We want a wall-mounted charging station for electric cars, for people who park on a drive or in a shared courtyard and charge overnight. One car at a time, single phase, 230 V, 50 Hz, 16 A, Mode 3, with the driver's own cable on a type 2 plug (IEC 62196-2). The house panel already has a 20 A breaker with a shunt release and a 30 mA type B residual current device. We'll make 20,000 a year. We're a plastics moulder with a hand assembly line: screwdrivers and small presses, no potting or welding.

It hangs outdoors for years, from −30 to 50 °C, IP54 and IK10, and rain mustn't reach the electrics while the socket is open either. Keep it within 550 mm high, 370 wide and 190 deep, without the key, and under 7 kg so that one fitter can hang it. His mains cable is 7 to 13 mm thick with 2.5 mm² cores and comes from below. Control wires may come from below or above. All entries are M20, and he has to reach every terminal from the front. The driver also needs somewhere to hang the coiled cable, up to 4 kg.

Children will play near it, so no single finger or rod may get at a contact, even with the socket uncovered. Plugging in should take less than 100 N. Letting the plug go should be a one-hand job at 25 N or less, and the current must be off before the plug is free. The driver must be able to stop a charge at the box and see what it's doing. The owner gets a key, no app: it should keep strangers from charging and keep a plugged-in cable from being stolen. A locked plug has to stand the standard's 750 N pull.

---

**What the brief comes down to**

Four load cases size the structure: 750 N on a locked plug, 100 N on a plug being pushed in, a 20 J blow (IK10), and 4 kg of cable plus the box's own weight on the wall screws. Two conflicts shape the layout. The socket must open to the weather while the electrics behind it stay dry. The plug must come out easily, yet only after the current is off and only when the owner allows it.

**1. The socket faces sideways**

On the front, the plug would stand straight out from the wall, where people walk. Underneath, the driver would have to stoop and the fitter's cable is in the way. I put the socket on the right side, 68 mm from the wall and 287 mm above the lower edge, so the plug lies along the wall.

**2. Three plastic shells**

Sheet steel of 1.5 mm over about 0.5 m² weighs 0.5 × 0.0015 × 7,850 = 5.9 kg, most of the 7 kg, and would need earthing. Plastic 3 mm thick weighs about 1.7 kg for the same area and insulates.

A single cover that also seals would lose its seal when a blow cracks it. So the rear body is closed by a sealed front frame, both in PC-ABS V0, and a white ASA cover goes over that. The cover's skin stands 28.5 mm in front of the frame, so it can crack without opening the seal. The front button's ring rests on the frame, so IK10 must be tested there too. Two hooks and two screws underneath hold it.

The lower front steps back 56 mm, because the deep parts, the socket above all, sit higher up.

**3. The cable hangs on the body's shoulder**

The body's top is at 432 mm and the front rises to 480 mm, which leaves a 48 mm lip in front of the coil. With 40 N of cable 60 mm out and 69 N of box 85 mm out, the upper wall screws carry (40 × 60 + 69 × 85) / 370 = 22 N between them.

The plug pull is worse: 750 × 68 / 270 = 189 N on the two screws at one side. The wall holes are 8.5 mm for 5 mm screws on washers, so the box can be levelled. Caps shut them.

**4. One wet room, fenced off**

A seal on the flap alone fails as soon as the flap opens. I let rain into the socket's well, the shutter box and the pocket for the flap's hook, and seal the electrics off from that room and from outside:

- Lid gasket: 5 mm foam squeezed to 3.5 mm, 30%.
- Panel gasket: 3 mm to 2 mm, 33%.
- Socket gasket: 2 mm to 1.4 mm, 30%.
- O-rings round the contact sleeves: 1.5 mm cord squeezed 16 to 19%.
- Silicone wipers round everything that slides through.

Screw bosses act as stops, so the fitter cannot crush the lid gasket. The room drains through a 20 × 4 mm duct in the socket panel.

**5. Two shutters that lock each other**

A plain spring-loaded shutter yields to one rod. Here two acetal shutters meet in the middle, and each has a springy pawl that hooks into the other. The pawls' noses stand 45 mm apart, so one finger or rod frees only one pawl and the other still holds both shutters. The plug's rim presses both noses, then drives the shutters apart on 42° ramps.

**6. Letting go of the plug by hand**

A motorised lock would trap the cable in a power cut. Instead a stainless bolt drops into the plug's recess, and a green button draws it out.

- The button goes in 5.5 mm. Its wedge rises 0.9 mm per millimetre, so the latch lifts 4.95 mm.
- The bolt's tip stands 3.6 mm into the well, which leaves 1.35 mm for play and flex.
- A position switch in series with the contactor's coil follows the latch for 1.2 mm at most. It has opened while the bolt still reaches 2.4 mm into the well.

The bolt is 3 × 6 mm. The 750 N acts 2.1 mm outside its guide: 750 × 2.1 / (3 × 6² / 6) = 88 MPa, well below the 205 MPa yield of 304 steel. The pull presses the socket casing against the panel's back, so the casing's own four screws are not loaded; the 100 N push does load them, with 25 N each. Seven screws hold the panel from inside, 107 N each on average. The pull acts 46 mm above their centre, so the upper two carry about 200 N each.

**7. One key for both jobs**

Two locks would mean a second hole to seal and a second turn to forget. One cam lock, turned 90°, swings a glass-filled nylon lever by 5°. The lever drives a second bolt, the same piece as the first, by about 6 mm, which puts its tip 3 mm deep in the flap's hook. It also stands 0.4 mm over the latch, so the button cannot lift it. With no car, the flap is locked; with a car, the plug is. Unlocked, only a spring holds the flap shut.

**8. Contacts and switching**

Each sleeve is phosphor bronze, slit into four fingers and silver-plated. A power sleeve has about 18 mm² of metal at its fingers. The bronze conducts about 15% as well as copper, so that equals 2.7 mm² of copper, against 2.5 mm² in the wire. The earth sleeve stands 2 mm ahead of line and neutral, so it makes first and breaks last. The control pilot stands 2 mm behind the other pilot.

A 25 A contactor on a rail does the switching, so the fitter meets ordinary screw clamps. Its mirror contact reports a welded pole, and the board then trips the house's breaker. The estimated loss is 8 W. Over 0.5 m² at 5 W/m²K that is about 3 K at the skin. Sun on the box can add far more, so the heat inside at 50 °C must be worked out before I rule out vents.

The front button stops the charge. Its clear ring carries the light of two status lamps.

**How the pieces are made**

- Shells, panel, flap, buttons, light guide, board shield: injection moulded. They need even walls, 0.6° draft, cored pillars, and slides for side holes.
- Socket casing, contact carrier, lock lever: moulded in PA6-GF30 V0.
- Shutters and latch: moulded in acetal, which slides well.
- Contact sleeves: turned, slit and plated.
- Bolts: blanked from 3 mm strip and tumbled, so that no burr cuts a wiper.
- Springs, flap pin: coiled or cut from stainless wire. Circuit boards: FR4, etched and soldered.
- Lid gasket, wipers: pressed in moulds. Flat gaskets, labels: cut on steel-rule dies.
- Bought: contactor, terminals, rail, cam lock, gland, grommets, caps, switches, screws, O-rings.

**Order of assembly**

1. Fit wipers, bolts, sleeves and carrier to the casing, then latch, switch, springs and shutters.
2. Fit flap seal, button seal, springs and green button to the panel. Screw on the casing over its gasket. Add flap, spring and pin, then latch spring and lock lever.
3. Fit lock, gland, grommets and panel gasket to the body; screw in the panel from inside.
4. Screw in the loaded rail and the control board, plug in most of the board's leads and add the shield, then wire the rest and fit the wall holes' caps.
5. Fit the lid gasket, diaphragm, front button, light guide and button board to the frame. Plug in its lead and screw the frame down.
6. Test, then fit cover and labels.

**Check against the brief**

- Size: met. 480 × 335 × 170 mm against 550 × 370 × 190, the width taken over the green button.
- Under 7 kg: to be weighed; I estimate 5.6 kg.
- 16 A: contactor (25 A) and terminals (32 A) are rated above it; temperature rise to be tested.
- IP54 with the flap shut and open, IK10, −30 to 50 °C, years of sun: to be tested. The front jamb of the body's window is narrow, so a 6 mm rib and its own screw keep it flat under the gasket.
- M20 entries: met, two below and one above, with 20.3 mm holes. The gland takes 7 to 13 mm cable, the terminals cores up to 4 mm².
- Terminals reached from the front: met, but after two cover screws and eleven frame screws, and two more on the board's shield for the control wires. That is the price of a separate sealed lid.
- Cable of 4 kg: 22 N is little for two 5 mm screws; the shoulder's creep at 50 °C is to be tested.
- Single finger or rod: to be tested.
- Plugging in under 100 N: to be tested. I estimate 75 N at the contacts, and 25 to 60 N earlier at the shutters, depending on dry friction.
- Release at 25 N or less: to be tested; I estimate 21 N. One-handed use is also to be tested, since the button must be held in while the plug is pulled.
- Current off first: to be tested. The switch opens before the bolt is clear, but the contactor's release time must be measured against a fast push and pull.
- Stop and status at the box: both are drawn. A push moves the switch 0.8 mm and it closes at 0.4; the board's response is to be tested.
- One key against strangers and theft: met in function; the flap's resistance to prying is to be tested.
- 750 N pull: the bolt holds by calculation; casing, panel and body to be tested.
- Type 2, Mode 3: the five contacts are there; fit to the standard's gauges and the pilot signal are to be tested.
- Hand assembly: met, with screws, snaps, press fits and glue, no potting or welding. Metal pieces and boards come from outside.
- Weakest fit: play and flex may use up nearly all of the latch's 1.35 mm. The plug is smaller than the well, so I expect about 0.45 mm to remain. This needs measuring on the first mouldings.

design.py (build123d, millimetres) builds the pieces and their assembly, and ends with product, the parts list, where each made piece names the folder of its shop programs. Its other words: bodies: what moves as one, the first standing still; joins: how the copies of a body hold; joints: a tree, each at 0 in the pose drawn; after: joints that move first; holds_by: the pair that keeps a setting, or hand, or load; stops: copies that meet at the end of a range; couples: gears, screws, belts and cables; followers: pushed along until they touch; springs: their two ends; order: each copy with the way it comes from, and how far; show: about six seconds of the product at work; stands: false if it is held, hung or bolted down; mounted: what a wall, door or bench holds; comes_out: pulls right out; bends: pressed aside as the other moves; limbs: a latch, tab or flap that bends as part of its piece; carries: the load of its use; yearly: how many are made in a year; spec: the ratings, loads, sizes and flows of such a product; aside: pushed off its place meanwhile; harnesses: wires and cables with their ends, holds and runs, cut to length. Part 1 of 2:

FILE: design.py
from functools import cache
from math import atan, cos, radians, sin, tan

from build123d import *


# Housing sizes, as seen from the front: X to the right, Y up, Z out from the wall. A pair is a span.
WIDTH, HEIGHT, DEPTH, CORNER = 331.5, 480, 170, 25
WALL, DRAFT, PLAY = 3, 0.6, 0.3
SLOPE = tan(radians(DRAFT))
SEAM, SWEEP, KNEES, KNEE_R = 138.5, 56, (198.5, 71), 100  # the S-curve where cover and frame meet
LOW_SEAM = SEAM - SWEEP
SKIRT, BAND, EDGE_R = DEPTH - SEAM, 19, 6
GASKET, RIM = 5, 6.5  # lid gasket; the body's rim behind the seam
BODY_IN, SHOULDER, SHOULDER_R, FLARE_R, TRAY_TOP = 4.4, 432, 32, 14, 469
BODY_SIDE, RIM_Z = WIDTH / 2 - BODY_IN, SEAM - RIM
PAD_H, PAD_X, PAD_Y = 6, 116, (50, 373)
FLOOR = PAD_H + WALL
WALL_HOLES = [(x, y) for x in (-135, 135) for y in (30, 400)]  # wide round 5 mm screws on washers, so that the box can be levelled
CAP_D, CAP_Z = 16, 14  # collars round the wall screws' heads, shut by caps
MIDDLE_PAD = (0, 235)
DUCT_X, DUCT_W, ENTRY_D, ENTRY_Z = 83.5, 57, 20.3, 26  # cable entries, IEC 62444 M20
DUCTS = [(-DUCT_X, 36, -1, 45), (DUCT_X, 36, -1, 45), (-DUCT_X, 422, 1, 40)]  # X, Y, way out, depth
PILLARS = [(-143, 350, 115), (95, 322, 115), (-143, 215, 115), (125, 180, 115),
           (-143, 75, 68), (143, 75, 68), (-38, 23, 68), (38, 23, 68)]
TRAY_BOSSES = [(x, 455, SEAM - WALL) for x in (-140, 0, 140)]
HOOKS_X, HOOK_W, HOOK_Y, BARB_Z = (-89, 89), 26, 476.2, SEAM - 14
COVER_SCREWS_X, COVER_SCREW_Z = (-100, 100), LOW_SEAM + 7
RAIL_AT, RAIL_L, RAIL_PITCH = (-62.5, 170, 19), 125, 25
RAIL_W, RAIL_H, RAIL_TROUGH, RAIL_T, RAIL_R, RAIL_SLOT = 35, 7.5, 27, 1, 0.8, (15, 5.3)  # IEC 60715
RAIL_SCREWS = [(RAIL_AT[0] + k * RAIL_PITCH, RAIL_AT[1]) for k in (-2, 2)]
FOOT = 5.5  # a device reaches so far behind the rail's face
FOOT_Z = RAIL_AT[2] + RAIL_H - FOOT
TERMINAL, CONTACTOR, END_STOP = (6.2, 48, 42), (36, 85, 65), (8, 45, 33)
TERMINALS_X = [k * TERMINAL[0] - DUCT_X for k in (1, 0, -1)]  # line, neutral, earth
CONTACTOR_X = TERMINALS_X[0] + (TERMINAL[0] + CONTACTOR[0]) / 2
END_STOPS_X = (TERMINALS_X[2] - (TERMINAL[0] + END_STOP[0]) / 2, CONTACTOR_X + (CONTACTOR[0] + END_STOP[0]) / 2)
CLAMPS_Z, POLES_X, CONTROLS_X, MOUTH = (18, 32), (-9, 9), (-12, -4, 4, 12), 4  # where wires enter the devices
BOARD, BOARD_AT, PCB = (154, 90), (-47, 325, 18), 1.6
BOARD_HOLES = [(x, y) for x in (-72, 72) for y in (-40, 40)] + [(12, -27)]
SHIELD_FEET, SHIELD_H = [(-89, 0), (89, 0)], 30
TIE_MOUNTS, BRIDGE_Y, BRIDGE_H = [(30, 190), (10, 190), (10, 95)], 10, 6
STOP_AT, STOP_D, STOP_TRAVEL = (0, 29.5, LOW_SEAM), 26, 1.1  # front button
STOP_PLAY, STOP_FLANGE = 0.3, 3.8  # over the switch; level of the button's shoulder
STOP_SCREWS, LEDS = [(-23, 0), (23, 0)], [(0, 13.5), (0, -13.5)]
STOP_BOARD, STOP_BOARD_Z, DIAPHRAGM, CLAMPED = (54, 34), -6.5, 1.5, 1.2

# Socket sizes, as seen from the right side: X toward the wall, Y up, Z outward, from the socket's axis.
SIDE = Plane((165, 287, 68), x_dir=(0, 0, -1), z_dir=(1, 0, 0))
PANEL_X, PANEL_Y, PANEL_STEP = (-90, 58), (-141, 73), -3.5
RECESS_X, RECESS_Y, RECESS_Z = (-49, 54), (-39.5, 67.5), -10
BACK, SHELF = RECESS_Z - WALL, -21  # back of the recess; level of the bosses' ends
SCALLOP_AT, SCALLOP_R = (-10.5, 46), 26
SEAL_X, SEAL_Y = (-61.5, 56), (-76, 69)  # middle line of the panel gasket
JAMB_SCREW, JAMB_RIB_X, JAMB_RIB_Y, JAMB_RIB_H = (-53.5, -10), (-59.4, -58), (-73, 57), 6  # keep the front jamb of the body's window on the gasket
PANEL_SCREWS = [(-55, 62.5), (44, 62.5), (-45, -87), (44, -87), (-12, -130), (44, -130), JAMB_SCREW]
CASING_SCREWS = [(-53.5, 50), (-53.5, -57), (44, 40), (46, -57)]
DRAIN_X, DRAIN_Z = (4, 24), (-10.5, -6.5)  # duct from the shutter box, out past both gaskets
FLAP_X, FLAP_Y, FLAP_T = (-48, 48), (-38.8, 66.8), 2.5
FLAP_RIB_D, FLAP_SEAL = 61, 2
HINGE_X, HINGE_Z, PIN_D, PIN_Y = 47.4, -6.5, 3, (-45, 73)
COIL_R, COIL_WIRE, COIL_PITCH, COILS, LEG_RISE, LEG_R, LEGS = 2.8, 1.4, 1.5, 60, 15, 2.2, (6, 8, 3)  # flap spring
LUG, COIL_L = 4, (COILS + LEG_RISE / 360) * COIL_PITCH
COIL_Y = FLAP_Y[1] - LUG - LEG_R - 0.1 - COIL_L
BUTTON_X, BUTTON_Y, BUTTON_Z, STROKE = (-58, -49), (-6, 30), (-4.5, 4.5), 5.5
BUTTON_AT = (sum(BUTTON_X) / 2, sum(BUTTON_Y) / 2)
BUTTON_SPRINGS_Y, RETURN_L, SPRING_D = (BUTTON_AT[1] - 10, BUTTON_AT[1] + 10), 13, 5
WEDGE_X, WEDGE_Y, WEDGE_TIP, WEDGE_RISE, LEG_X, LEG_Y = (-55, -52), (8, 14.5), -19, 0.9, (-55.5, -51.5), (-3.5, 27.5)
LIFT = STROKE * WEDGE_RISE
LIP, LIP_GRIP = 0.5, 0.1  # of the wiper seals
CATCH_X, CATCH_Y, CATCH_Z = (-45, -42), (24.3, 35.1), (-30, -25.6)  # the flap's hook and its barb
POCKET_X, POCKET_Y = (-48.3, -41.2), (23.7, 35.7)  # room for the hook's swing
WELL_D, WELL_FLAT, WELL_DEEP, WELL_RIM, WELL_LEAD = 51.8, 18.9, 35.5, -39, 2.5  # IEC 62196-2 type 2 socket
WELL_FLOOR, TUBE_END = WELL_RIM - WELL_DEEP, WELL_RIM - 8
PLUG_NECK, OPENING, CASE = 56, 57, 2.5
SHUTTER_W, SHUTTER_L, SHUTTER_Z, SHUTTER_TRAVEL = 58, 32.5, (WELL_RIM + 0.2, BACK - 0.2), 32
MEET_Y, CREST, RAMP, EAR = -3.5, 27.8, 42, 3  # the shutters meet halfway between the plug's flat and its underside
PAWL_X, PAWL_KNEE, PAWL_SWING, NOSE_X, NOSE_Y, TOOTH_Y = (30.5, 32), 19, 7.5, 22.5, (-3.7, -0.5), (5, 9)  # the shutters' pawls
BARB, BARB_L, RAKE = 1.5, 6.5, 15  # barb and tooth are raked, so that a push on a shutter draws them together
BOX_X, BOX_HALF, BOX_BACK = 37, SHUTTER_L + SHUTTER_TRAVEL, WELL_RIM - CASE  # half sizes inside the shutter box
BOX_Y = (MEET_Y - BOX_HALF, MEET_Y + BOX_HALF)
SHUTTER_SPRING_D, SHUTTER_SEAT = 11.8, 15.8
SHUTTER_SPRING_L = BOX_HALF - SHUTTER_SEAT
PLUG_BOLT, FLAP_BOLT = BOLTS = (0, 15.4, WELL_RIM - 10), (sum(CATCH_X) / 2, 32, -22)  # their tips
BOLT_T, BOLT_W, BOLT_R, BOLT_RAMP, BOLT_HEAD, BOLT_NOTCH = 3, 6, 0.5, 3.7, (14.5, 25.8), (18.4, 22)  # from the tip
BOLT_SEAL, BOLT_SEAL_Y = (8, 11, 2.5), 11.2
BAR_X, BAR_Y, BAR_Z = (-49, -39.8), (-56, 15.8), (SHELF + 0.2, BACK - 0.2)  # plug latch
RISER_Y, ARM_Z = (-28, -1), (PLUG_BOLT[2] - 2, PLUG_BOLT[2] + 1)
LEVER_Y, LEVER_Z, LEVER_SWING, PIVOT_D = (43, 54), (-53, BOX_BACK - 0.2), 5, 6.4  # lock lever
PIVOT, LEVER_STOP_X = (26, sum(LEVER_Y) / 2), -28
THROW = (PIVOT[0] - CATCH_X[0]) * tan(radians(LEVER_SWING))  # of the flap's bolt
LATCH_SPRING_AT, LATCH_SPRING_L = (-33, 30.8, sum(ARM_Z) / 2), 13
POWER_AT = {"L": (-16, 0), "N": (16, 0), "PE": (0, 0)}  # a socket's face reads PP CP over L1 PE N
PILOTS_AT = {"CP": (8, 11.2), "PP": (-8, 11.2)}
UNUSED_AT = [(-8, -13.9), (8, -13.9)]  # L2 and L3
POWER = dict(pin=6, tube=13.8, length=23, deep=22, slit=20, outside=8, collar=10, barrel=7, wire=3.2, screw=3)
PILOT = dict(pin=3, tube=9.3, length=16, deep=13, slit=12, outside=4.6, collar=7, barrel=4.6, wire=2.1, screw=2)
COLLAR_Z, SLEEVE_BAND, COLLAR_T, BARREL_L, FERRULE_L = WELL_RIM - 36, 4, 5, 18, 8
BARREL_END = -COLLAR_T - BARREL_L  # a pillar terminal, which stands out behind the carrier
CLAMP_SCREW = Pos(0, 0, BARREL_END + FERRULE_L / 2) * Rot(0, 90, 0)
CORD, GROOVE_W, GROOVE_DEEP = 1.5, 2, 1.15  # an O-ring in each collar
LEAD = {"PE": 2, "CP": -2}  # the earth makes first and breaks last; the control pilot breaks first
WAYS = {net: (place, size, COLLAR_Z + LEAD.get(net, 0)) for places, size in ((POWER_AT, POWER), (PILOTS_AT, PILOT)) for net, place in places.items()}
SEATS = {net: Pos(*place, seat) * Rot(0, 0, 220 if net in POWER_AT else 140) for net, (place, _, seat) in WAYS.items()}  # each screw faces past its neighbour
GRIP, RELIEF, REAMED, SLIT = 0.2, 0.2, 0.2, 0.6  # the fingers' bore is under the pin, the bore behind over it
CARRIER_SCREWS, CARRIER_Z = [(20, -12.5), (-20, 12.5)], COLLAR_Z - 11
SWITCH_AT, SWITCH_PITCH, SWITCH_T, SWITCH_PRESSED = (-44, RISER_Y[0] - 7.7, -28), 9.5, 6.4, 1.2
SWITCH_SCREWS = [(SWITCH_AT[0] + k * SWITCH_PITCH / 2, SWITCH_AT[1]) for k in (-1, 1)]
LOCK_Y, LOCK_Z, LOCK_RECESS, LOCK_L, CAM_L, CAM_OFFSET = 381, 82, 25, 30, 40, 10
LOCK_D, LOCK_FLATS, LOCK_HEAD, LOCK_HEAD_H, LOCK_SEAL = 19, 16, 23, 2.5, 0.8
LOCK_SUNK, LOCK_DOOR = 2.4, 2  # a shallow recess
LABEL, WASHER = 0.2, 0.8

UP = (Align.CENTER, Align.CENTER, Align.MIN)
DOWN = (Align.CENTER, Align.CENTER, Align.MAX)
CUT, KEEP = Mode.SUBTRACT, Mode.INTERSECT
FRONT = Plane((0, 0, 0), x_dir=(0, -1, 0), z_dir=(-1, 0, 0))


def drawn_in(z):
    """How far the body's walls lean in, from the rim to this depth."""
    return (RIM_Z - z) * SLOPE


BAY_Y = [SIDE.origin.Y + y for y in PANEL_Y]
SEAT_IN = SIDE.origin.X + SHELF - CASE  # inner face of the body behind the socket panel
LOCK = Plane((BODY_SIDE - drawn_in(LOCK_Z) - LOCK_SUNK, LOCK_Y, LOCK_Z), x_dir=(-SLOPE, 0, -1), z_dir=(1, 0, -SLOPE))
ENTRIES = [Plane((x, y + way * ENTRY_Z * SLOPE, ENTRY_Z), x_dir=(1, 0, 0), z_dir=(0, way, -SLOPE)).location for x, y, way, _ in DUCTS]
HALVES = [Pos(0, MEET_Y) * Rot(0, 0, a) for a in (0, 180)]  # upper and lower shutter


def about(size, middle=0):
    return middle - size / 2, middle + size / 2


def grown(span, by):
    return span[0] - by, span[1] + by


def oblong(xs, ys, r=0):
    with BuildSketch() as sketch:
        with Locations((sum(xs) / 2, sum(ys) / 2)):
            Rectangle(xs[1] - xs[0], ys[1] - ys[0])
        if r:
            fillet(sketch.vertices(), r)
    return sketch.sketch


def prism(outline, zs, draft=DRAFT):
    """The outline at the first level, narrowing toward the second."""
    with BuildPart() as solid:
        with BuildSketch(Plane.XY.offset(zs[0])):
            add(outline)
        extrude(amount=zs[1] - zs[0], taper=draft)
    return solid.part


def block(xs, ys, zs, r=0, draft=DRAFT):
    return prism(oblong(xs, ys, r), zs, draft)


def pegs(places, d, zs, draft=DRAFT):
    """Round bosses or holes, d across at the first level."""
    with BuildPart() as peg:
        with BuildSketch(Plane.XZ):
            Polygon((0, zs[0]), (d / 2, zs[0]), (d / 2 - abs(zs[1] - zs[0]) * tan(radians(draft)), zs[1]), (0, zs[1]), align=None)
        revolve(axis=Axis.Z)
    return [Pos(*place[:2]) * peg.part for place in places]


def blade(xs, *corners, drafted=False):
    """A profile of (Y, Z) corners across the span xs; if drafted, it thins from the first corner's level to the second's."""
    with BuildPart() as solid:
        with BuildSketch(Plane.YZ.offset(xs[0])):
            Polygon(*corners, align=None)
        extrude(amount=xs[1] - xs[0], dir=(1, 0, 0))
        if drafted:
            add(block(xs, about(2 * HEIGHT + 20), (corners[0][1], corners[1][1])), mode=KEEP)
    return solid.part


def ring(outside, inside, zs):
    with BuildPart() as solid:
        with BuildSketch(Plane.XY.offset(zs[0])):
            Circle(outside / 2)
            Circle(inside / 2, mode=CUT)
        extrude(amount=zs[1] - zs[0])
    return solid.part


# ---- Housing

def s_curve(back):
    """Side view of all that lies more than this far behind the seam."""
    rise = back * tan(atan(SWEEP / (KNEES[0] - KNEES[1])) / 2) - SIDE.origin.Y
    x = SIDE.origin.Z - SEAM + back
    upper, lower = (x, KNEES[0] + rise), (x + SWEEP, KNEES[1] + rise)
    with BuildSketch() as sketch:
        Polygon((x, HEIGHT), upper, lower, (x + SWEEP, -HEIGHT), (DEPTH, -HEIGHT), (DEPTH, HEIGHT), align=None)
        fillet(sketch.vertices().sort_by_distance(upper)[0], KNEE_R - back)
        fillet(sketch.vertices().sort_by_distance(lower)[0], KNEE_R + back)
    return sketch.sketch


@cache
def behind(back):
    return SIDE.location * prism(s_curve(back), (DEPTH, -HEIGHT), 0)


def layer(inset, backs):
    """The front's drafted outline, between two distances behind the seam."""
    with BuildPart() as solid:
        add(block(about(WIDTH - 2 * inset), (inset, HEIGHT - inset), (LOW_SEAM - BAND - 1, DEPTH + 1), CORNER - inset))
        add(behind(backs[0]), mode=KEEP)
        add(behind(backs[1]), mode=CUT)
    return solid.part


def edges_along(solid, back):
    """The outer edges of a layer that follow one S-curve."""
    curve = behind(back).shell()
    return [e for e in solid.edges() if curve.distance_to(e @ 0.5) < 0.01 and (abs((e @ 0.5).X) > 1 or not 1 + WALL < (e @ 0.5).Y < HEIGHT - WALL)]


def make_front_cover():
    with BuildPart() as cover:
        for inset, mode in ((0, Mode.ADD), (WALL, CUT)):
            shell = layer(inset, (inset - SKIRT, inset))
            add(shell.fillet(EDGE_R - inset, edges_along(shell, inset - SKIRT)), mode=mode)
        for x in HOOKS_X:  # loops that snap over the frame's barbs
            add(block(about(HOOK_W - 2, x), (HOOK_Y, HOOK_Y + 1.9), (SEAM, BARB_Z - WALL)))
        add(loop_windows(), mode=CUT)
        add(pegs([STOP_AT], STOP_D + 0.6, (LOW_SEAM, DEPTH), 0), mode=CUT)
        add(cover_screw_holes(), mode=CUT)
    return cover.part


def loop_windows():
    return [block(about(HOOK_W - 9, x), (HOOK_Y - 1, HEIGHT + 30), (SEAM - 2, BARB_Z - 0.1), draft=0) for x in HOOKS_X]


def cover_screw_places():
    return [Pos(x, PLAY, COVER_SCREW_Z) * Rot(90, 0, 0) for x in COVER_SCREWS_X]


def cover_screw_holes():
    with BuildPart() as hole:
        with BuildSketch(Plane.XZ):
            Polygon((0, -WALL - PLAY), (1.9, -WALL - PLAY), (1.9, -1.6), (3.5, 0), (3.5, 30), (0, 30), align=None)
        revolve(axis=Axis.Z)
    return [place * hole.part for place in cover_screw_places()]


def rim_line(inset):
    """The body's rim, which steps in behind the socket panel."""
    with BuildSketch() as sketch:
        add(oblong(about(2 * (BODY_SIDE - inset)), grown((BODY_IN, TRAY_TOP), -inset), CORNER - BODY_IN - inset))
        add(oblong((SEAT_IN + WALL - inset, WIDTH), grown(BAY_Y, inset), 1 + inset), mode=CUT)
    return sketch.sketch


def rim_strip(insets, backs):
    with BuildPart() as strip:
        with BuildSketch():
            add(rim_line(insets[0]))
            add(rim_line(insets[1]), mode=CUT)
        extrude(amount=DEPTH)
        add(behind(backs[0]), mode=KEEP)
        add(behind(backs[1]), mode=CUT)
    return strip.part


def make_lid_gasket():
    return rim_strip((0, GASKET), (WALL, WALL + GASKET))


def make_front_frame():
    with BuildPart() as lip:  # stiffens the lid and leads the cover on
        add(layer(BODY_IN, (-8, 1)))
        add(block(about(WIDTH - 13), grown((0, HEIGHT), -6.5), (SEAM + 9, 0), CORNER - 6.5), mode=CUT)
    band = layer(0, (0, BAND))
    with BuildPart() as frame:
        add(band.fillet(2.2, edges_along(band, BAND)))
        add(layer(WALL, (WALL, BAND + 0.5)), mode=CUT)
        add(lip.part)
        add(rim_strip((GASKET + 0.2, GASKET + 2), (1, WALL + 2.6)))
        add(blade((SIDE.origin.X + PANEL_STEP - 0.2, WIDTH), (BAY_Y[0], LOW_SEAM), (BAY_Y[0] - 0.9, DEPTH), (BAY_Y[1] + 0.7, DEPTH), (BAY_Y[1] - 0.2, LOW_SEAM)), mode=CUT)
        for x in HOOKS_X:
            add(block(about(HOOK_W + 5, x), (HOOK_Y - WALL, HEIGHT - WALL), (SEAM - 1, SEAM - BAND)))
            add(blade(about(HOOK_W, x), (HEIGHT, SEAM + 10), (HEIGHT, SEAM - BAND), (HOOK_Y - 0.1, SEAM - BAND), (HOOK_Y - 0.05, BARB_Z), (HOOK_Y - 0.4, SEAM + 10), drafted=True), mode=CUT)
            add(blade(about(HOOK_W - 10, x), (HOOK_Y - PLAY, BARB_Z + 4), (HOOK_Y - PLAY, BARB_Z), (HOOK_Y + 1.2, BARB_Z)))
        for x, y, z in PILLARS:  # screw wells
            add(pegs([(x, y)], 15, (z, DEPTH), -1)[0] & behind(1))
            add(pegs([(x, y)], 10, (z + WALL, DEPTH), -1)[0] & behind(-1), mode=CUT)
        add(pegs(PILLARS + TRAY_BOSSES, 5.2, (0, DEPTH), 0), mode=CUT)
        for x in COVER_SCREWS_X:
            add(block(about(12, x), (0, 11), (SEAM, LOW_SEAM)), mode=CUT)
            add(block(about(14, x), (11.5, 14.3), (LOW_SEAM, COVER_SCREW_Z + 4)))
        with Locations(*cover_screw_places()):
            add(pegs([(0, 0)], 7.4, (-12, -WALL)))
            add(pegs([(0, 0)], 2.9, (-WALL, -15)), mode=CUT)
        with Locations(STOP_AT):
            add(pegs(STOP_SCREWS, 7, (-1, STOP_BOARD_Z)))
            add(pegs(STOP_SCREWS + LEDS, 3.2, (1, STOP_BOARD_Z), 0) + pegs([(0, 0)], 17, (1, -WALL), 0), mode=CUT)
    return frame.part


@cache
def hull(inset):
    """The body's outside, or with an inset the room within it."""
    flange = SEAM - BAND + inset
    with BuildPart() as solid:
        add(block(about(2 * (BODY_SIDE + 0.1 - inset)), (-60, SHOULDER - inset), (RIM_Z, inset), SHOULDER_R - inset))
        add(block(about(HEIGHT), (-100, HEIGHT), (flange, SEAM), draft=0))
        fillet(solid.faces().filter_by(Plane.XY).sort_by(Axis.Z)[1].inner_wires()[0].edges(), FLARE_R + inset)
        add(block(about(2 * (BODY_SIDE - inset - drawn_in(SEAM))), grown((BODY_IN, TRAY_TOP), -inset), (SEAM, -1), CORNER - BODY_IN - inset), mode=KEEP)
        fillet(solid.faces().sort_by(Axis.Z)[0].edges(), 4 - inset)
        add(block(about(2 * (PAD_X + inset)), (-20, HEIGHT), (-1, PAD_H + inset), draft=10), mode=CUT)
        add(block(about(HEIGHT), grown(PAD_Y, inset), (-1, PAD_H + inset), draft=10), mode=CUT)
        add(pegs([MIDDLE_PAD], 30 - 2 * inset, (PAD_H + inset, inset), 10))
        for x, y, way, deep in DUCTS:
            add(block(about(DUCT_W + 2 * inset, x), grown(about(60, y + way * 30), inset), (0, deep + inset), 3 + inset), mode=CUT)
        if inset:
            add(block((SEAT_IN + WALL - inset - drawn_in(0), WIDTH), grown(BAY_Y, inset - PLAY + drawn_in(0)), (0, DEPTH), 2 + inset), mode=CUT)
        if inset == WALL:  # land for the lock's nut
            add(block((BODY_SIDE - drawn_in(0) - LOCK_SUNK - LOCK_DOOR, WIDTH), about(40, LOCK_Y), (0, LOCK_Z + 16)), mode=CUT)
    return solid.part


def socket_seat():
    """What the body leaves free for the socket panel: its bay, a window and screw holes."""
    with BuildSketch() as window:
        add(oblong(grown(SEAL_X, -3.5), grown(SEAL_Y, -4), 2))
        add(oblong((-70, -50.5), (57, 70), 2), mode=CUT)
        add(oblong((-70, JAMB_SCREW[0] + 4.5), about(11, JAMB_SCREW[1]), 2), mode=CUT)
        add(oblong((BOX_X + CASE + PLAY, 70), (57, 70), 2), mode=CUT)
    with BuildPart() as seat:
        add(block(grown(PANEL_X, PLAY), grown(PANEL_Y, PLAY), (0, SHELF), 3))
        add(prism(window.sketch, (SHELF, SHELF - 5)))
        add(pegs(PANEL_SCREWS, 3.8, (SHELF, SHELF - 5), 0))
        add(block(JAMB_RIB_X, JAMB_RIB_Y, (SHELF, SHELF + JAMB_RIB_H)), mode=CUT)
    return SIDE.location * seat.part


def lock_seat():
    with BuildPart() as seat:
        Cylinder(LOCK_D / 2 + 0.1, LOCK_DOOR + 1, align=DOWN)  # 19 mm cam lock: hole 19.2, flats 16.2
        Box(LOCK_FLATS + 0.2, LOCK_RECESS, LOCK_RECESS, mode=KEEP)
        add(pegs([(0, 0)], LOCK_RECESS, (0, 6), -3))
    return LOCK.location * seat.part


def entry_holes():
    return [place * pegs([(0, 0)], ENTRY_D, (1, -WALL - 1), 0)[0] for place in ENTRIES]


def make_rear_body():
    board = [(BOARD_AT[0] + x, BOARD_AT[1] + y) for x, y in BOARD_HOLES + SHIELD_FEET] + TIE_MOUNTS
    with BuildPart() as body:
        add(hull(0))
        add(hull(WALL), mode=CUT)
        add(behind(RIM), mode=KEEP)
        for y in (125, 265):  # ribs
            add(block((-BODY_SIDE + WALL, SEAT_IN - 10), about(1.8, y), (FLOOR - 1, FLOOR + 5)))
        for x, y, z in PILLARS:  # cored from the wall side
            add(pegs([(x, y)], 15, (z - 12, PAD_H), -1) + pegs([(x, y)], 9.2, (z - 12, z)))
            add(pegs([(x, y)], 10, (z - 15, PAD_H - 1), -1), mode=CUT)
        add(pegs(TRAY_BOSSES, 9.2, (SEAM - BAND + 1, SEAM - WALL)))
        for x, y, z in PILLARS + TRAY_BOSSES:
            add(pegs([(x, y)], 3.5, (z, z - 12)), mode=CUT)
        for places, d, pilot, top in ((RAIL_SCREWS, 9.2, 3.4, RAIL_AT[2]), (board, 6.4, 2.3, BOARD_AT[2])):
            add(pegs(places, d, (FLOOR, top)))
            add(pegs(places, pilot, (top, FLOOR)), mode=CUT)
        for y in about(RAIL_TROUGH - 6, RAIL_AT[1]):  # the rail's back lies on these
            add(block(about(RAIL_L - 10, RAIL_AT[0]), about(2, y), (FLOOR, RAIL_AT[2])))
        add(pegs(WALL_HOLES, CAP_D + 4, (WALL, CAP_Z)))
        add(pegs(WALL_HOLES, CAP_D, (CAP_Z, WALL)) + pegs(WALL_HOLES, 8.5, (0, WALL), 0), mode=CUT)
        add([socket_seat(), lock_seat(), *entry_holes()], mode=CUT)
        add(block(about(10, SEAT_IN + 9), about(9, BAY_Y[0] + 4), (0, FLOOR + WALL), 1), mode=CUT)  # the panel's bay drains toward the wall
    return body.part


# ---- Socket panel, flap and latch

def hinge_bore(d, ys):
    return Pos(HINGE_X, 0, HINGE_Z) * Rot(-90, 0, 0) * pegs([(0, 0)], d, ys, 0)[0]


def panel_outline():
    with BuildSketch() as sketch:
        add(oblong(PANEL_X, PANEL_Y))
        fillet(sketch.vertices().sort_by_distance((PANEL_X[1], PANEL_Y[0]))[0], 7)
        fillet(sketch.vertices().sort_by_distance((PANEL_X[1], PANEL_Y[1]))[0], 3)
    return sketch.sketch


def drain():
    return Rot(90, 0, 0) * block(DRAIN_X, DRAIN_Z, (-BOX_Y[0] - 2, 30 - PANEL_Y[0]), draft=-DRAFT)


def make_socket_panel():
    under = PANEL_STEP - WALL
    with BuildPart() as rib:  # presses the panel gasket
        add(block(grown(SEAL_X, 1.4), grown(SEAL_Y, 1.4), (PANEL_STEP, SHELF + 2), 4))
        add(block(grown(SEAL_X, -1.1), grown(SEAL_Y, -1.1), (SHELF + 2, PANEL_STEP), 2), mode=CUT)
    with BuildPart() as panel:
        add([prism(panel_outline(), (PANEL_STEP, z)) for z in (0, under)])
        add(prism(s_curve(BAND - 2), (0, PANEL_STEP), 35), mode=CUT)  # the frame's band runs on across it
        add(prism(s_curve(PLAY), (PANEL_STEP, 0)) + prism(s_curve(BAND - WALL), (PANEL_STEP, under)), mode=KEEP)
        add(block((BUTTON_X[0], PANEL_X[1] - 0.1), (RECESS_Y[0] - 6, PANEL_Y[1] - 0.1), (PANEL_STEP, 0), 3, 25))
        add(pegs([SCALLOP_AT], 2 * SCALLOP_R + 7, (PANEL_STEP, 0), 35))
        add(block(grown(PANEL_X, 1), (RECESS_Y[0] - 4, PANEL_Y[1] + 1), (under, PANEL_STEP - 0.8)), mode=CUT)
        add(rib.part)
        add(block(grown(RECESS_X, 2.5), grown(RECESS_Y, 2.2), (PANEL_STEP, BACK), 4))
        add(block((SEAL_X[0], BUTTON_X[1]), grown(BUTTON_Y, 3), (PANEL_STEP, BACK)))
        add(block(about(2 * BOX_X + 6), (BOX_Y[0] - 3, RECESS_Y[0]), (PANEL_STEP, BACK), 2))  # land for the socket gasket
        add(block(grown(DRAIN_X, 2), (SEAL_Y[0], BOX_Y[0]), (PANEL_STEP, BACK)))
        for xs in ((-BOX_X + 0.7, -29), (-26.5, -1.5), (1.5, 26.5), (29, BOX_X - 0.7)):
            add(block(xs, (BOX_Y[0] + 0.5, RECESS_Y[0] - 2.2), (BACK, under)), mode=CUT)
        add(drain(), mode=CUT)
        with Locations(*HALVES):  # tabs keep the shutters' springs in their seats
            add(block(about(3), about(2, BOX_HALF - 1.6), (BACK, WELL_RIM + SHUTTER_SPRING_D + PLAY)))
        add(block(about(7, HINGE_X), (PIN_Y[0] - 2, RECESS_Y[0]), (PANEL_STEP, RECESS_Z)))
        add(pegs(PANEL_SCREWS + CASING_SCREWS, 8, (PANEL_STEP, SHELF)))
        for ys in ((BAR_Y[0], -40), (-20, WEDGE_Y[0] - 1)):  # guides of the latch
            add(block((BAR_X[0] - 2, BAR_X[0] - 0.1), ys, (PANEL_STEP, SHELF + PLAY)))
        add(block(RECESS_X, RECESS_Y, (0, RECESS_Z), 0.5), mode=CUT)
        add(block((BUTTON_X[0] - 0.5, RECESS_X[0] + 2), grown(BUTTON_Y, 0.25), (0, RECESS_Z), 1.5), mode=CUT)
        add(block(grown(BUTTON_X, -0.7), BUTTON_Y, (RECESS_Z, RECESS_Z - DIAPHRAGM), 1), mode=CUT)  # for the button's seal
        add(block((HINGE_X + 4, RECESS_X[1] + 1), about(1.8, COIL_Y - 1.8), (RECESS_Z - 1, RECESS_Z + 1.8)))  # the flap spring's leg stands on this
        add(pegs([SCALLOP_AT], 2 * SCALLOP_R, (0, -6), 35), mode=CUT)  # finger scallop
        add(pegs([(0, 0)], OPENING, (RECESS_Z, BACK)), mode=CUT)
        add(block(POCKET_X, POCKET_Y, (RECESS_Z, BACK), 0.5), mode=CUT)  # the hook's slot opens inside the socket gasket
        for xs, ys in ((WEDGE_X, WEDGE_Y), *[(LEG_X, about(1.8, y)) for y in grown(LEG_Y, -0.8)]):
            add(block(grown(xs, PLAY), grown(ys, PLAY), (RECESS_Z, BACK)), mode=CUT)
        for x, y in PANEL_SCREWS + CASING_SCREWS:
            floor = under + 0.5 if y < RECESS_Y[0] else PANEL_STEP + 1 if x < RECESS_X[0] else BACK + 1.2
            add(pegs([(x, y)], 2.9 if (x, y) in PANEL_SCREWS else 2.4, (SHELF, floor)), mode=CUT)
        add(hinge_bore(PIN_D + 0.1, grown(PIN_Y, 0.1)), mode=CUT)
    return panel.part


def gasket(outside, inside, thick):
    with BuildPart() as seal:
        with BuildSketch():
            add(outside)
            add(inside, mode=CUT)
        extrude(amount=thick)
    return seal.part


def make_panel_gasket():
    return gasket(*[oblong(grown(SEAL_X, by), grown(SEAL_Y, by), 3 + by) for by in (2, -2)], 3)


def make_socket_gasket():
    return gasket(box_line(CASE + 0.1), box_line(-0.3), 2)


def spring_hook():
    """X and Z of the flap spring's hook, from the hinge."""
    a, reach = radians(LEG_RISE), LEGS[1] + LEG_R
    return -COIL_R * sin(a) - reach * cos(a), -COIL_R * cos(a) + reach * sin(a)


def catch_notch():
    """Where the flap's bolt drops in; its chamfer draws the flap home."""
    floor, top, front = FLAP_BOLT[1] - 0.7, CATCH_Y[1] + 1, FLAP_BOLT[2] + BOLT_W / 2 + 1
    return blade((-80, CATCH_X[1]), (floor, front), (floor, CATCH_Z[1]), (top - 1.8, CATCH_Z[1]), (top, CATCH_Z[1] - 1.8), (top, front + 4))


def hook_bore(top):
    x, z = spring_hook()
    return Pos(x, 0, z) * hinge_bore(COIL_WIRE + 0.2, (FLAP_Y[1] - LUG, top))


def make_flap():
    with BuildPart() as lug:
        with BuildSketch(Plane.XZ):
            add(oblong((HINGE_X - 13, FLAP_X[1]), (HINGE_Z - 3.2, -FLAP_T)))
            add(oblong((HINGE_X - 24, HINGE_X), (HINGE_Z, -FLAP_T)))
            with Locations((HINGE_X, HINGE_Z)):
                Circle(3.3)
        extrude(amount=LUG)
        add(block((0, PANEL_X[1]), (-LUG, 0), (-FLAP_T, BACK)), mode=KEEP)
    with BuildPart() as flap:
        with BuildSketch(Plane.XY.offset(-FLAP_T)) as plate:
            add(oblong(FLAP_X, FLAP_Y))
            fillet(plate.vertices().group_by(Axis.X)[0], 4)
        extrude(amount=FLAP_T)
        fillet(flap.edges().group_by(Axis.Z)[-1], 0.8)
        rib = (-FLAP_T, RECESS_Z + 0.7 * FLAP_SEAL)  # so narrow that the spring alone sinks it into the seal
        add(pegs([(0, 0)], FLAP_RIB_D + 2, rib, 4))
        add(pegs([(0, 0)], FLAP_RIB_D - 0.8, rib[::-1], 4), mode=CUT)
        for y in (FLAP_Y[0] + LUG, FLAP_Y[1]):  # hinge lugs
            add(Pos(0, y) * lug.part)
        add(hinge_bore(2 * PIN_D, (FLAP_Y[0] + 1, RECESS_Y[0] + 0.15)))  # thrust boss
        (low, high), tip = CATCH_Y, CATCH_Z[0]
        add(blade(CATCH_X, (low - PLAY, -FLAP_T), (low, tip + 1.5), (low + 1.5, tip), (high - 1.5, tip), (high, tip + 1.5), (high + PLAY, -FLAP_T)) & block(CATCH_X, FLAP_Y, (-FLAP_T, tip)))
        add([catch_notch(), hinge_bore(PIN_D + 0.2, RECESS_Y), hook_bore(FLAP_Y[1])], mode=CUT)
    return flap.part


def make_flap_pin():
    with BuildPart() as pin:
        Cylinder(PIN_D / 2, PIN_Y[1] - PIN_Y[0], align=UP)
        chamfer(pin.edges().filter_by(GeomType.CIRCLE), 0.3)
    return pin.part


def make_flap_spring():
    """Wound about Y from lug to lug, so that its ends thrust on the pin beside the pin's seats.
    One leg bears on the recess's floor; the other hooks into the flap's lug."""
    a, (x, z) = radians(LEG_RISE), spring_hook()
    with BuildPart() as spring:
        add(Rot(-90, 0, 0) * ring(2 * COIL_R + COIL_WIRE + 0.04, 2 * COIL_R - COIL_WIRE - 0.04, grown((0, COIL_L), COIL_PITCH / 2)))
        with Locations(Pos(0, 0, -COIL_R) * Rot(0, 90, 0)):
            Cylinder(COIL_WIRE / 2, LEGS[0], align=UP)
        with BuildLine() as leg:
            FilletPolyline((-COIL_R * sin(a), COIL_L, -COIL_R * cos(a)), (x, COIL_L, z), (x, COIL_L + LEG_R + LEGS[2], z), radius=LEG_R)
        with BuildSketch(Plane(leg.wire() @ 0, z_dir=leg.wire() % 0)):
            Circle(COIL_WIRE / 2)
        sweep()
    return spring.part


def make_flap_seal():
    return ring(FLAP_RIB_D + 7, PLUG_NECK - 2, (0, FLAP_SEAL))  # it also wipes the plug's neck


def wedge_y(z):
    return WEDGE_Y[1] + (z - BACK) * WEDGE_RISE


def make_green_button():
    x, y = BUTTON_AT
    with BuildPart() as button:
        add(block(BUTTON_X, BUTTON_Y, BUTTON_Z, 1.5))
        fillet(button.edges().group_by(Axis.Z)[-1], 1)
        add(block(grown(BUTTON_X, -1.4), grown(LEG_Y, -1.4), (BUTTON_Z[0], RECESS_Z + RETURN_L), 0.5), mode=CUT)
        add(blade(WEDGE_X, (WEDGE_Y[0] - 0.2, BUTTON_Z[1] - 1), (WEDGE_Y[0] + 0.05, WEDGE_TIP), (wedge_y(WEDGE_TIP), WEDGE_TIP), (WEDGE_Y[1], BACK), (WEDGE_Y[1] + 0.2, BUTTON_Z[1] - 1), drafted=True))
        for end, way in zip(LEG_Y, (-1, 1)):  # snap legs
            add(blade(LEG_X, *[(end + way * u, z) for u, z in ((0, BUTTON_Z[0]), (0.07, BACK), (1, BACK), (0, BACK - 2.5), (-1.2, BACK - 2.5), (-1.4, BUTTON_Z[0]))]))
        with BuildSketch(Plane.XY.offset(BUTTON_Z[1])):  # chevron grip
            with Locations((x, y - 0.5), (x, y - 4)):
                Polygon((0, 0), (2.5, 2.5), (2.5, 4), (0, 1.5), (-2.5, 4), (-2.5, 2.5), align=None)
        extrude(amount=-0.3, mode=CUT)
    return button.part


def wiper(xs, ys, thick, stems):
    """A silicone pad with a thin lip round each stem that slides through it."""
    with BuildPart() as seal:
        with BuildSketch():
            add(oblong(xs, ys, 1))
            add([oblong(grown(u, -LIP_GRIP), grown(v, -LIP_GRIP)) for u, v in stems], mode=CUT)
        extrude(amount=thick / 2)
        add([block(grown(u, 1), grown(v, 1), (thick / 2, LIP / 2), 0.8, 15) for u, v in stems], mode=CUT)
        mirror(about=Plane.XY)
    return seal.part


def make_button_seal():
    # Fills a pocket under the green button's springs
    stems = [(grown(WEDGE_X, -0.15), WEDGE_Y), *[(LEG_X, about(1.3, y)) for y in grown(LEG_Y, -0.6)]]
    return wiper(grown(BUTTON_X, -0.6), grown(BUTTON_Y, 0.1), DIAPHRAGM, stems)


def make_bolt_seal():
    return wiper(about(BOLT_SEAL[0]), about(BOLT_SEAL[1]), BOLT_SEAL[2], [(about(BOLT_T), about(BOLT_W))])


def bolt_outline():
    """Y and Z of a bolt's corners: a ramp toward the outside, and a notch for what drives it."""
    edge, (neck, top), (low, high) = BOLT_W / 2, BOLT_HEAD, BOLT_NOTCH
    return [(0, -edge), (low, -edge), (low, edge / 2), (high, edge / 2), (high, -edge), (top, -edge),
            (top, BOLT_W), (neck, BOLT_W), (neck, edge), (BOLT_RAMP, edge), (0, -edge / 2)]


def make_bolt():
    with BuildPart() as bolt:
        with BuildSketch(Plane.YZ) as outline:
            Polygon(*bolt_outline(), align=None)
            fillet(outline.vertices(), BOLT_R)
        extrude(amount=BOLT_T / 2, both=True)
    return bolt.part


def make_plug_latch():
    """A bar behind the panel, a riser beside the shutter box, and an arm behind it that carries the plug's bolt."""
    riser, top = BAR_X[1] - 1.45, LEVER_Y[0] - 0.4
    finger = (PLUG_BOLT[1] + BOLT_NOTCH[0] + PLAY, PLUG_BOLT[1] + BOLT_NOTCH[1])
    x, y, z = LATCH_SPRING_AT
    with BuildPart() as latch:
        add(block(BAR_X, BAR_Y, BAR_Z))
        for ys in ((BAR_Y[0] + 2, -34), (-32, -10), (-8, BAR_Y[1] - 2)):
            add(block(grown(BAR_X, -2.3), ys, (BAR_Z[1], BAR_Z[0] + CASE)), mode=CUT)
        add(blade((LEG_X[0], BAR_X[0] + 1), (wedge_y(BAR_Z[0]), BAR_Z[0]), (wedge_y(BAR_Z[1]), BAR_Z[1]), (BAR_Y[1] - 0.2, BAR_Z[1]), (BAR_Y[1] - 0.1, BAR_Z[0]), drafted=True))  # the button's wedge lifts this
        add(block((LEG_X[0] + 1.5, BAR_X[0] - 0.5), (WEDGE_Y[1] - 2.5, BAR_Y[1] - 1.7), (BAR_Z[0], BAR_Z[0] + 3.5)), mode=CUT)
        add(Pos(riser, 0, BAR_Z[0]) * Rot(0, -2 * DRAFT, 0) * block(about(WALL), RISER_Y, (1, ARM_Z[0] - BAR_Z[0] + PLAY)))
        with BuildSketch(Plane.XY.offset(ARM_Z[0])):  # its top edge stands under the lock lever
            Polygon((riser, RISER_Y[0] + 0.5), (-35, RISER_Y[0] + 0.5), (-29.5, -10), (-29.5, 10), (-21, 23), (-7, 23), (-7, 31), (-2, 31), (-2, finger[0]), (2.5, finger[0]),
                    (2.5, finger[1]), (-2, finger[1]), (-28, top), (BAR_X[1] + PLAY, top), (BAR_X[1] + PLAY, RISER_Y[1] - 0.5), (riser, RISER_Y[1] - 0.5), align=None)
            add(oblong(about(SPRING_D + 1, x), (y, top)), mode=CUT)
        extrude(amount=ARM_Z[1] - ARM_Z[0])
        add(block(about(2.6, x), (y, top - 0.5), about(2.6, z), draft=0))  # pilot of the spring
    return latch.part


def make_lock_lever():
    """The lock's cam presses it down: it shoots the flap's bolt and stands over the plug latch."""
    tip, (x, y, _) = about(6, FLAP_BOLT[0]), LATCH_SPRING_AT
    with BuildPart() as lever:
        add(block((tip[0], PIVOT[0] + 5.5), LEVER_Y, LEVER_Z, 1))
        for xs in ((tip[1], -16), (-14, PIVOT[0] - 5.5)):
            add(block(xs, grown(LEVER_Y, -2.4), (LEVER_Z[1], LEVER_Z[0] + CASE), 0.5), mode=CUT)
        add(block(grown(tip, -0.5), about(3.4, FLAP_BOLT[1] + BOLT_NOTCH[1] - 1.4), (LEVER_Z[0], FLAP_BOLT[2] + 1)))  # tongue in the bolt's notch, and its rib
        add(block(about(2, FLAP_BOLT[0]), grown(LEVER_Y, -1), (LEVER_Z[1], FLAP_BOLT[2] - 8)))
        add(block(about(SPRING_D + 0.6, x), (y, y + LATCH_SPRING_L + 0.1), LEVER_Z[::-1]), mode=CUT)  # seat of the spring
        add(block(about(BOLT_T + 2, PLUG_BOLT[0]), about(2.4, LEVER_Y[0]), LEVER_Z[::-1]), mode=CUT)  # clears the head of the lifted plug bolt
        add(pegs([PIVOT], PIVOT_D + 0.25, LEVER_Z[::-1]), mode=CUT)
    return lever.part


def make_return_spring():
    return ring(SPRING_D, SPRING_D - 0.8, (0, RETURN_L))


def make_latch_spring():
    return ring(SPRING_D, SPRING_D - 1, (0, LATCH_SPRING_L))


# ---- Shuttered socket

def well_line(more):
    with BuildSketch() as sketch:
        Circle(WELL_D / 2 + more)
        add(oblong(about(2 * WELL_D), (WELL_FLAT + more, WELL_D)), mode=CUT)
    return sketch.sketch


def box_line(more):
    """All that rain can reach: the shutter box and the pocket of the flap's hook."""
    with BuildSketch() as sketch:
        add(oblong(about(2 * (BOX_X + more)), grown(BOX_Y, more), 0.8 + more))
        add(oblong((POCKET_X[0] - more, 0), grown(POCKET_Y, more), 0.8 + more))
    return sketch.sketch


def bolt_holes(top):
    return [Pos(tip) * block(about(BOLT_T + PLAY), (BOLT_RAMP - 1, top), about(BOLT_W + PLAY), draft=0) for tip in BOLTS]


def seal_slots():
    """The bolts' seals are pushed into these from behind."""
    wide, deep, thick = BOLT_SEAL
    return [Pos(tip) * block(about(wide + 0.4), about(thick - 0.4, BOLT_SEAL_Y), (-7, deep / 2)) for tip in BOLTS]


def switch_holes():
    return pegs(SWITCH_SCREWS, 1.8, (SWITCH_AT[2], SHELF + 0.5), 0)


def make_socket_casing():
    back, necks = WELL_FLOOR - CASE, CARRIER_Z + WALL
    with BuildSketch() as flange:
        add(box_line(CASE))
        add(oblong((BAR_X[0] - 2.2, 0), (BAR_Y[0], FLAP_BOLT[1] + BOLT_HEAD[0] - 1)))  # the latch runs on this
        add(oblong((SEAL_X[0], -BOX_X - CASE), (RISER_Y[0], RISER_Y[1] + LIFT + PLAY)), mode=CUT)
        (x, y), *others = CASING_SCREWS
        add(oblong((x - 4, x + 6), (y - 17, y + 4.5), 3))
        add([oblong(grown(sorted((0, x)), 4), about(14, y), 3) for x, y in others])
    with BuildPart() as casing:
        add(prism(flange.sketch, (SHELF, SHELF - CASE), 0))
        add(prism(box_line(CASE), (SHELF, BACK - 1.4)))
        add(block(about(SHUTTER_W + 0.8 + 2 * CASE), grown(BOX_Y, CASE), (SHELF - CASE, BOX_BACK), 3))
        add(block(grown(POCKET_X, CASE), grown(POCKET_Y, CASE), (SHELF - CASE, CATCH_Z[0] - 1.5 - CASE), 3))
        add(prism(well_line(CASE + 0.2), (BOX_BACK, back)))
        add(pegs(CARRIER_SCREWS, 6.4, (back, CARRIER_Z)) + pegs(SWITCH_SCREWS, 5, (SHELF - CASE, SWITCH_AT[2])) + pegs([PIVOT], PIVOT_D, (BOX_BACK, LEVER_Z[0] - 0.1)))
        stop_y = LEVER_Y[1] + (PIVOT[0] - LEVER_STOP_X + 2) * tan(radians(LEVER_SWING))
        add(block(about(4, LEVER_STOP_X), (stop_y, stop_y + CASE), (BOX_BACK, BOX_BACK - 4)))
        for (x, y, z), root in zip(BOLTS, (BOX_BACK, SHELF)):  # the bolts' guides
            add([block(about(12, x), (y + BOLT_RAMP + 1, y + BOLT_HEAD[0] - PLAY), (root, z + end), 1) for end in (7.6, -6.5)])
        add(prism(box_line(0), (SHELF, BACK), -DRAFT), mode=CUT)
        add(block(about(SHUTTER_W + 0.5), grown(BOX_Y, 0.2), (SHELF, WELL_RIM)), mode=CUT)
        add(block(about(SHUTTER_W + 0.7), grown(BOX_Y, 0.3), (BACK, SHELF)), mode=CUT)
        add(block(POCKET_X, POCKET_Y, (SHELF, CATCH_Z[0] - 1.5), 0.8), mode=CUT)
        add([block(about(2.4, x), (WELL_FLAT + 3, WELL_FLAT + 9), (WELL_RIM, WELL_RIM - 3), 0.5) for x in about(5.4)], mode=CUT)  # pockets at the guide's root
        with Locations(*HALVES):  # stops for the shutters' ears, seats of their springs
            add([block(about(3, x), about(CASE, SHUTTER_L - EAR - CASE / 2), (SHELF, BACK - 2.2)) for x in about(2 * BOX_X - 0.4)])
            add([block(about(2, x), (BOX_HALF - EAR, BOX_HALF + 1), (WELL_RIM, WELL_RIM + SHUTTER_SPRING_D)) for x in about(SHUTTER_SPRING_D + 2.4)])
        add(prism(well_line(0.2), (WELL_RIM, WELL_FLOOR)), mode=CUT)
        add(prism(well_line(WELL_LEAD), (WELL_RIM, WELL_RIM - WELL_LEAD), 45), mode=CUT)
        for place, size, seat in WAYS.values():
            add(pegs([place], size["tube"] + PLAY, (WELL_FLOOR, TUBE_END)) + pegs([place], size["collar"] + 4.2, (back, necks)))
            add(pegs([place], size["collar"] + PLAY, (necks, seat)) + pegs([place], size["collar"] + 1.3, (necks, necks + 1), 30), mode=CUT)
            add(pegs([place], size["outside"] + 0.9, (seat, TUBE_END - CASE)), mode=CUT)
            add(pegs([place], size["pin"] + 0.6, (TUBE_END - CASE, TUBE_END)), mode=CUT)
        add(pegs(UNUSED_AT, POWER["tube"] + PLAY, (WELL_FLOOR, TUBE_END)))
        add(pegs(UNUSED_AT, POWER["pin"] + 0.9, (TUBE_END, WELL_FLOOR)), mode=CUT)  # blind
        add(pegs(CARRIER_SCREWS, 2.3, (CARRIER_Z, back), 0) + pegs([PIVOT], 2.3, (LEVER_Z[0] - 0.1, BOX_BACK), 0) + switch_holes(), mode=CUT)
        add(bolt_holes(BOLT_HEAD[0]) + seal_slots() + pegs(CASING_SCREWS, 3.2, (SHELF, SHELF - CASE), 0), mode=CUT)
    return casing.part


def make_contact_carrier():
    with BuildPart() as carrier:
        add(prism(well_line(CASE), (CARRIER_Z, CARRIER_Z - CASE)))
        for net, (place, size, seat) in WAYS.items():  # chimneys bear on the collars; shrouds cover the terminals, and their slots key the screws
            add(pegs([place], size["collar"], (CARRIER_Z, seat - COLLAR_T)) + pegs([place], size["barrel"] + 3.6, (CARRIER_Z - CASE, seat + BARREL_END)))
            add(pegs([place], size["barrel"] + 0.6, (seat - COLLAR_T, seat + BARREL_END)), mode=CUT)
            add(SEATS[net] * block((0, size["barrel"] / 2 + 2), about(size["screw"] + 0.6), (BARREL_END, BARREL_END + FERRULE_L - 2)), mode=CUT)
        add(pegs(CARRIER_SCREWS, 3.2, (CARRIER_Z, CARRIER_Z - CASE), 0), mode=CUT)
    return carrier.part


def sleeve(pin, tube, length, deep, slit, outside, collar, barrel, wire, screw):
    """Four fingers grip the pin at their reamed mouth; a set screw clamps the wire's ferrule in the barrel."""
    mouth, bore, end, point = (pin - GRIP) / 2, (pin + RELIEF) / 2, BARREL_END, tan(radians(31))
    floor, drill = length - deep, mouth - REAMED / 2
    with BuildPart() as contact:
        with BuildSketch(Plane.XZ):
            Polygon((0, end + FERRULE_L + point * wire / 2), (wire / 2, end + FERRULE_L), (wire / 2, end), (barrel / 2, end), (barrel / 2, -COLLAR_T),
                    (collar / 2, -COLLAR_T), (collar / 2, 0), (outside / 2, 0), (outside / 2, length), (mouth + 0.4, length), (mouth, length - 0.4),
                    (mouth, length - SLEEVE_BAND), (bore, length - SLEEVE_BAND), (bore, floor + 1), (drill, floor + 1), (drill, floor), (0, floor - point * drill), align=None)
        revolve(axis=Axis.Z)
        add(ring(tube, collar - 2 * GROOVE_DEEP, about(GROOVE_W, -COLLAR_T / 2)), mode=CUT)
        with Locations(CLAMP_SCREW):
            Cylinder(screw / 2, barrel, align=UP, mode=CUT)
        with Locations((0, 0, length)):
            Box(SLIT, collar, slit, align=DOWN, mode=CUT)
            Box(collar, SLIT, slit, align=DOWN, mode=CUT)
    return contact.part


def make_power_sleeve():
    return sleeve(**POWER)


def make_pilot_sleeve():
    return sleeve(**PILOT)


def ramp_z(y):
    return SHUTTER_Z[1] - (CREST - y) * tan(radians(RAMP))


def shutter_ramp():
    """The room over the ramp that the plug presses; a cheek stays at one side, notched for the other shutter's pawl."""
    high, half, (near, far) = SHUTTER_Z[1], SHUTTER_W / 2, TOOTH_Y
    return [blade((CASE - half, half + 0.5), (-0.3, high), (0, ramp_z(0)), (CREST, high), drafted=True),
            blade((-half - 0.2, 0), (-0.3, high), (0, ramp_z(0)), (near - PLAY, ramp_z(near - PLAY)), (near, high)),
            Pos(-half, far) * Rot(0, 0, -RAKE) * block((-4, 5), (0, BARB_L + 1), (high, BAR_Z[0] - PLAY))]

def shutter_hollow():
    low, roof = SHUTTER_Z[0], SHUTTER_Z[1] - 2
    return blade(about(SHUTTER_W - 4.8), (SHUTTER_L + 1, low), (SHUTTER_L + 0.5, roof), (CREST + 1, roof), (2.4, low), drafted=True)


def make_shutter():
    """Its springy pawl hooks into the other shutter's cheek. Only a plug is wide enough to press both pawls' noses aside at once;
    their tips then bear on the box's walls, which centres it."""
    (low, high), shelf, half = SHUTTER_Z, BAR_Z[0], SHUTTER_W / 2
    (inner, outer), tip, hook = PAWL_X, half - BARB, -TOOTH_Y[1] - PLAY
    throat = hook - (inner - tip) * tan(radians(RAKE))
    with BuildPart() as channel:  # for the spring
        add(block(about(SHUTTER_SPRING_D + 4.4), (SHUTTER_SEAT - 2, SHUTTER_L - EAR - 0.2), (high, low)))
        add(block(about(SHUTTER_SPRING_D + 0.8), (SHUTTER_SEAT - 0.15, SHUTTER_L), (low, high)), mode=CUT)
    with BuildSketch() as pawl:
        add(oblong(PAWL_X, (hook, SHUTTER_L - 1)))
        add(oblong((NOSE_X, outer), NOSE_Y))
        Polygon((outer, hook), (inner, hook), (inner, throat), (tip, hook), (tip, hook - 1), (half + 0.6, hook - BARB_L), (outer, hook - BARB_L), align=None)
    with BuildPart() as shutter:
        add([block(about(SHUTTER_W), (-0.1, SHUTTER_L), (shelf, z)) for z in SHUTTER_Z])
        add([*shutter_ramp(), shutter_hollow() - channel.part], mode=CUT)
        add([block(about(9, x), (SHUTTER_L - EAR, SHUTTER_L), (shelf, high), 0.5) for x in about(2 * BOX_X - 9.8)])  # ears
        add(prism(pawl.sketch, (shelf, high)))
        add(block(about(4), about(2 * EAR, SHUTTER_L), (high, high - 2.5)), mode=CUT)  # clears the panel's tab
        with BuildSketch(Plane.XZ):  # lead-in on the nose and the cheek
            Polygon((-OPENING / 2, high), (-NOSE_X, high - 4.7), (NOSE_X, high - 4.7), (OPENING / 2, high), align=None)
        extrude(amount=PAWL_KNEE, both=True, mode=CUT)
    return shutter.part


def make_shutter_spring():
    return ring(SHUTTER_SPRING_D, SHUTTER_SPRING_D - 1.4, (0, SHUTTER_SPRING_L))


# ---- Boards and front button

def bare_board(size, holes):
    with BuildPart() as board:
        with BuildSketch():
            Rectangle(*size)
            with Locations(*holes):
                Circle(1.6, mode=CUT)
        extrude(amount=PCB)
    return board.part


def make_control_board():
    return bare_board(BOARD, BOARD_HOLES)


def make_button_board():
    return bare_board(STOP_BOARD, STOP_SCREWS)


def hood(inset):
    with BuildPart() as solid:
        add(block(about(BOARD[0] + 9 - 2 * inset), (-BOARD[1], BOARD[1] / 2 + 4.5 - inset), (0, SHIELD_H - inset), 5 - inset, 1))
        fillet(solid.edges().group_by(Axis.Z)[-1], 3.5 - inset)
    return solid.part


def make_shield():
    """A clear hood over the control board, open below for the wires."""
    with BuildPart() as shield:
        add(hood(0))
        add(block(about(2 * SHIELD_FEET[1][0] + 10), about(14), (0, 2), 4))
        add(hood(2), mode=CUT)
        add(block(about(WIDTH), (-BOARD[1] / 2, BOARD[1]), (0, DEPTH), draft=1), mode=KEEP)
        add(pegs(SHIELD_FEET, 3.2, (0, 2), 0), mode=CUT)
    return shield.part


def guide_flange():
    with BuildSketch() as sketch:
        Circle(19)
        SlotOverall(2 * STOP_SCREWS[1][0] + 13, 13)
    return sketch.sketch


def make_light_guide():
    with BuildPart() as guide:
        with BuildSketch(Plane.XY.offset(CLAMPED)):
            add(guide_flange())
        extrude(amount=WALL)
        add(pegs([(0, 0)], STOP_D, (SKIRT, CLAMPED), -DRAFT) + pegs(STOP_SCREWS, 7, (CLAMPED, 11)) + pegs(STOP_SCREWS, 7, (CLAMPED, 0)))
        add(pegs([(0, 0)], STOP_D - 3.4, (CLAMPED, SKIRT)), mode=CUT)
        add(pegs([(0, 0)], STOP_D - 1.8, (CLAMPED, STOP_FLANGE)) + pegs(STOP_SCREWS, 2.5, (0, 9)), mode=CUT)
    return guide.part
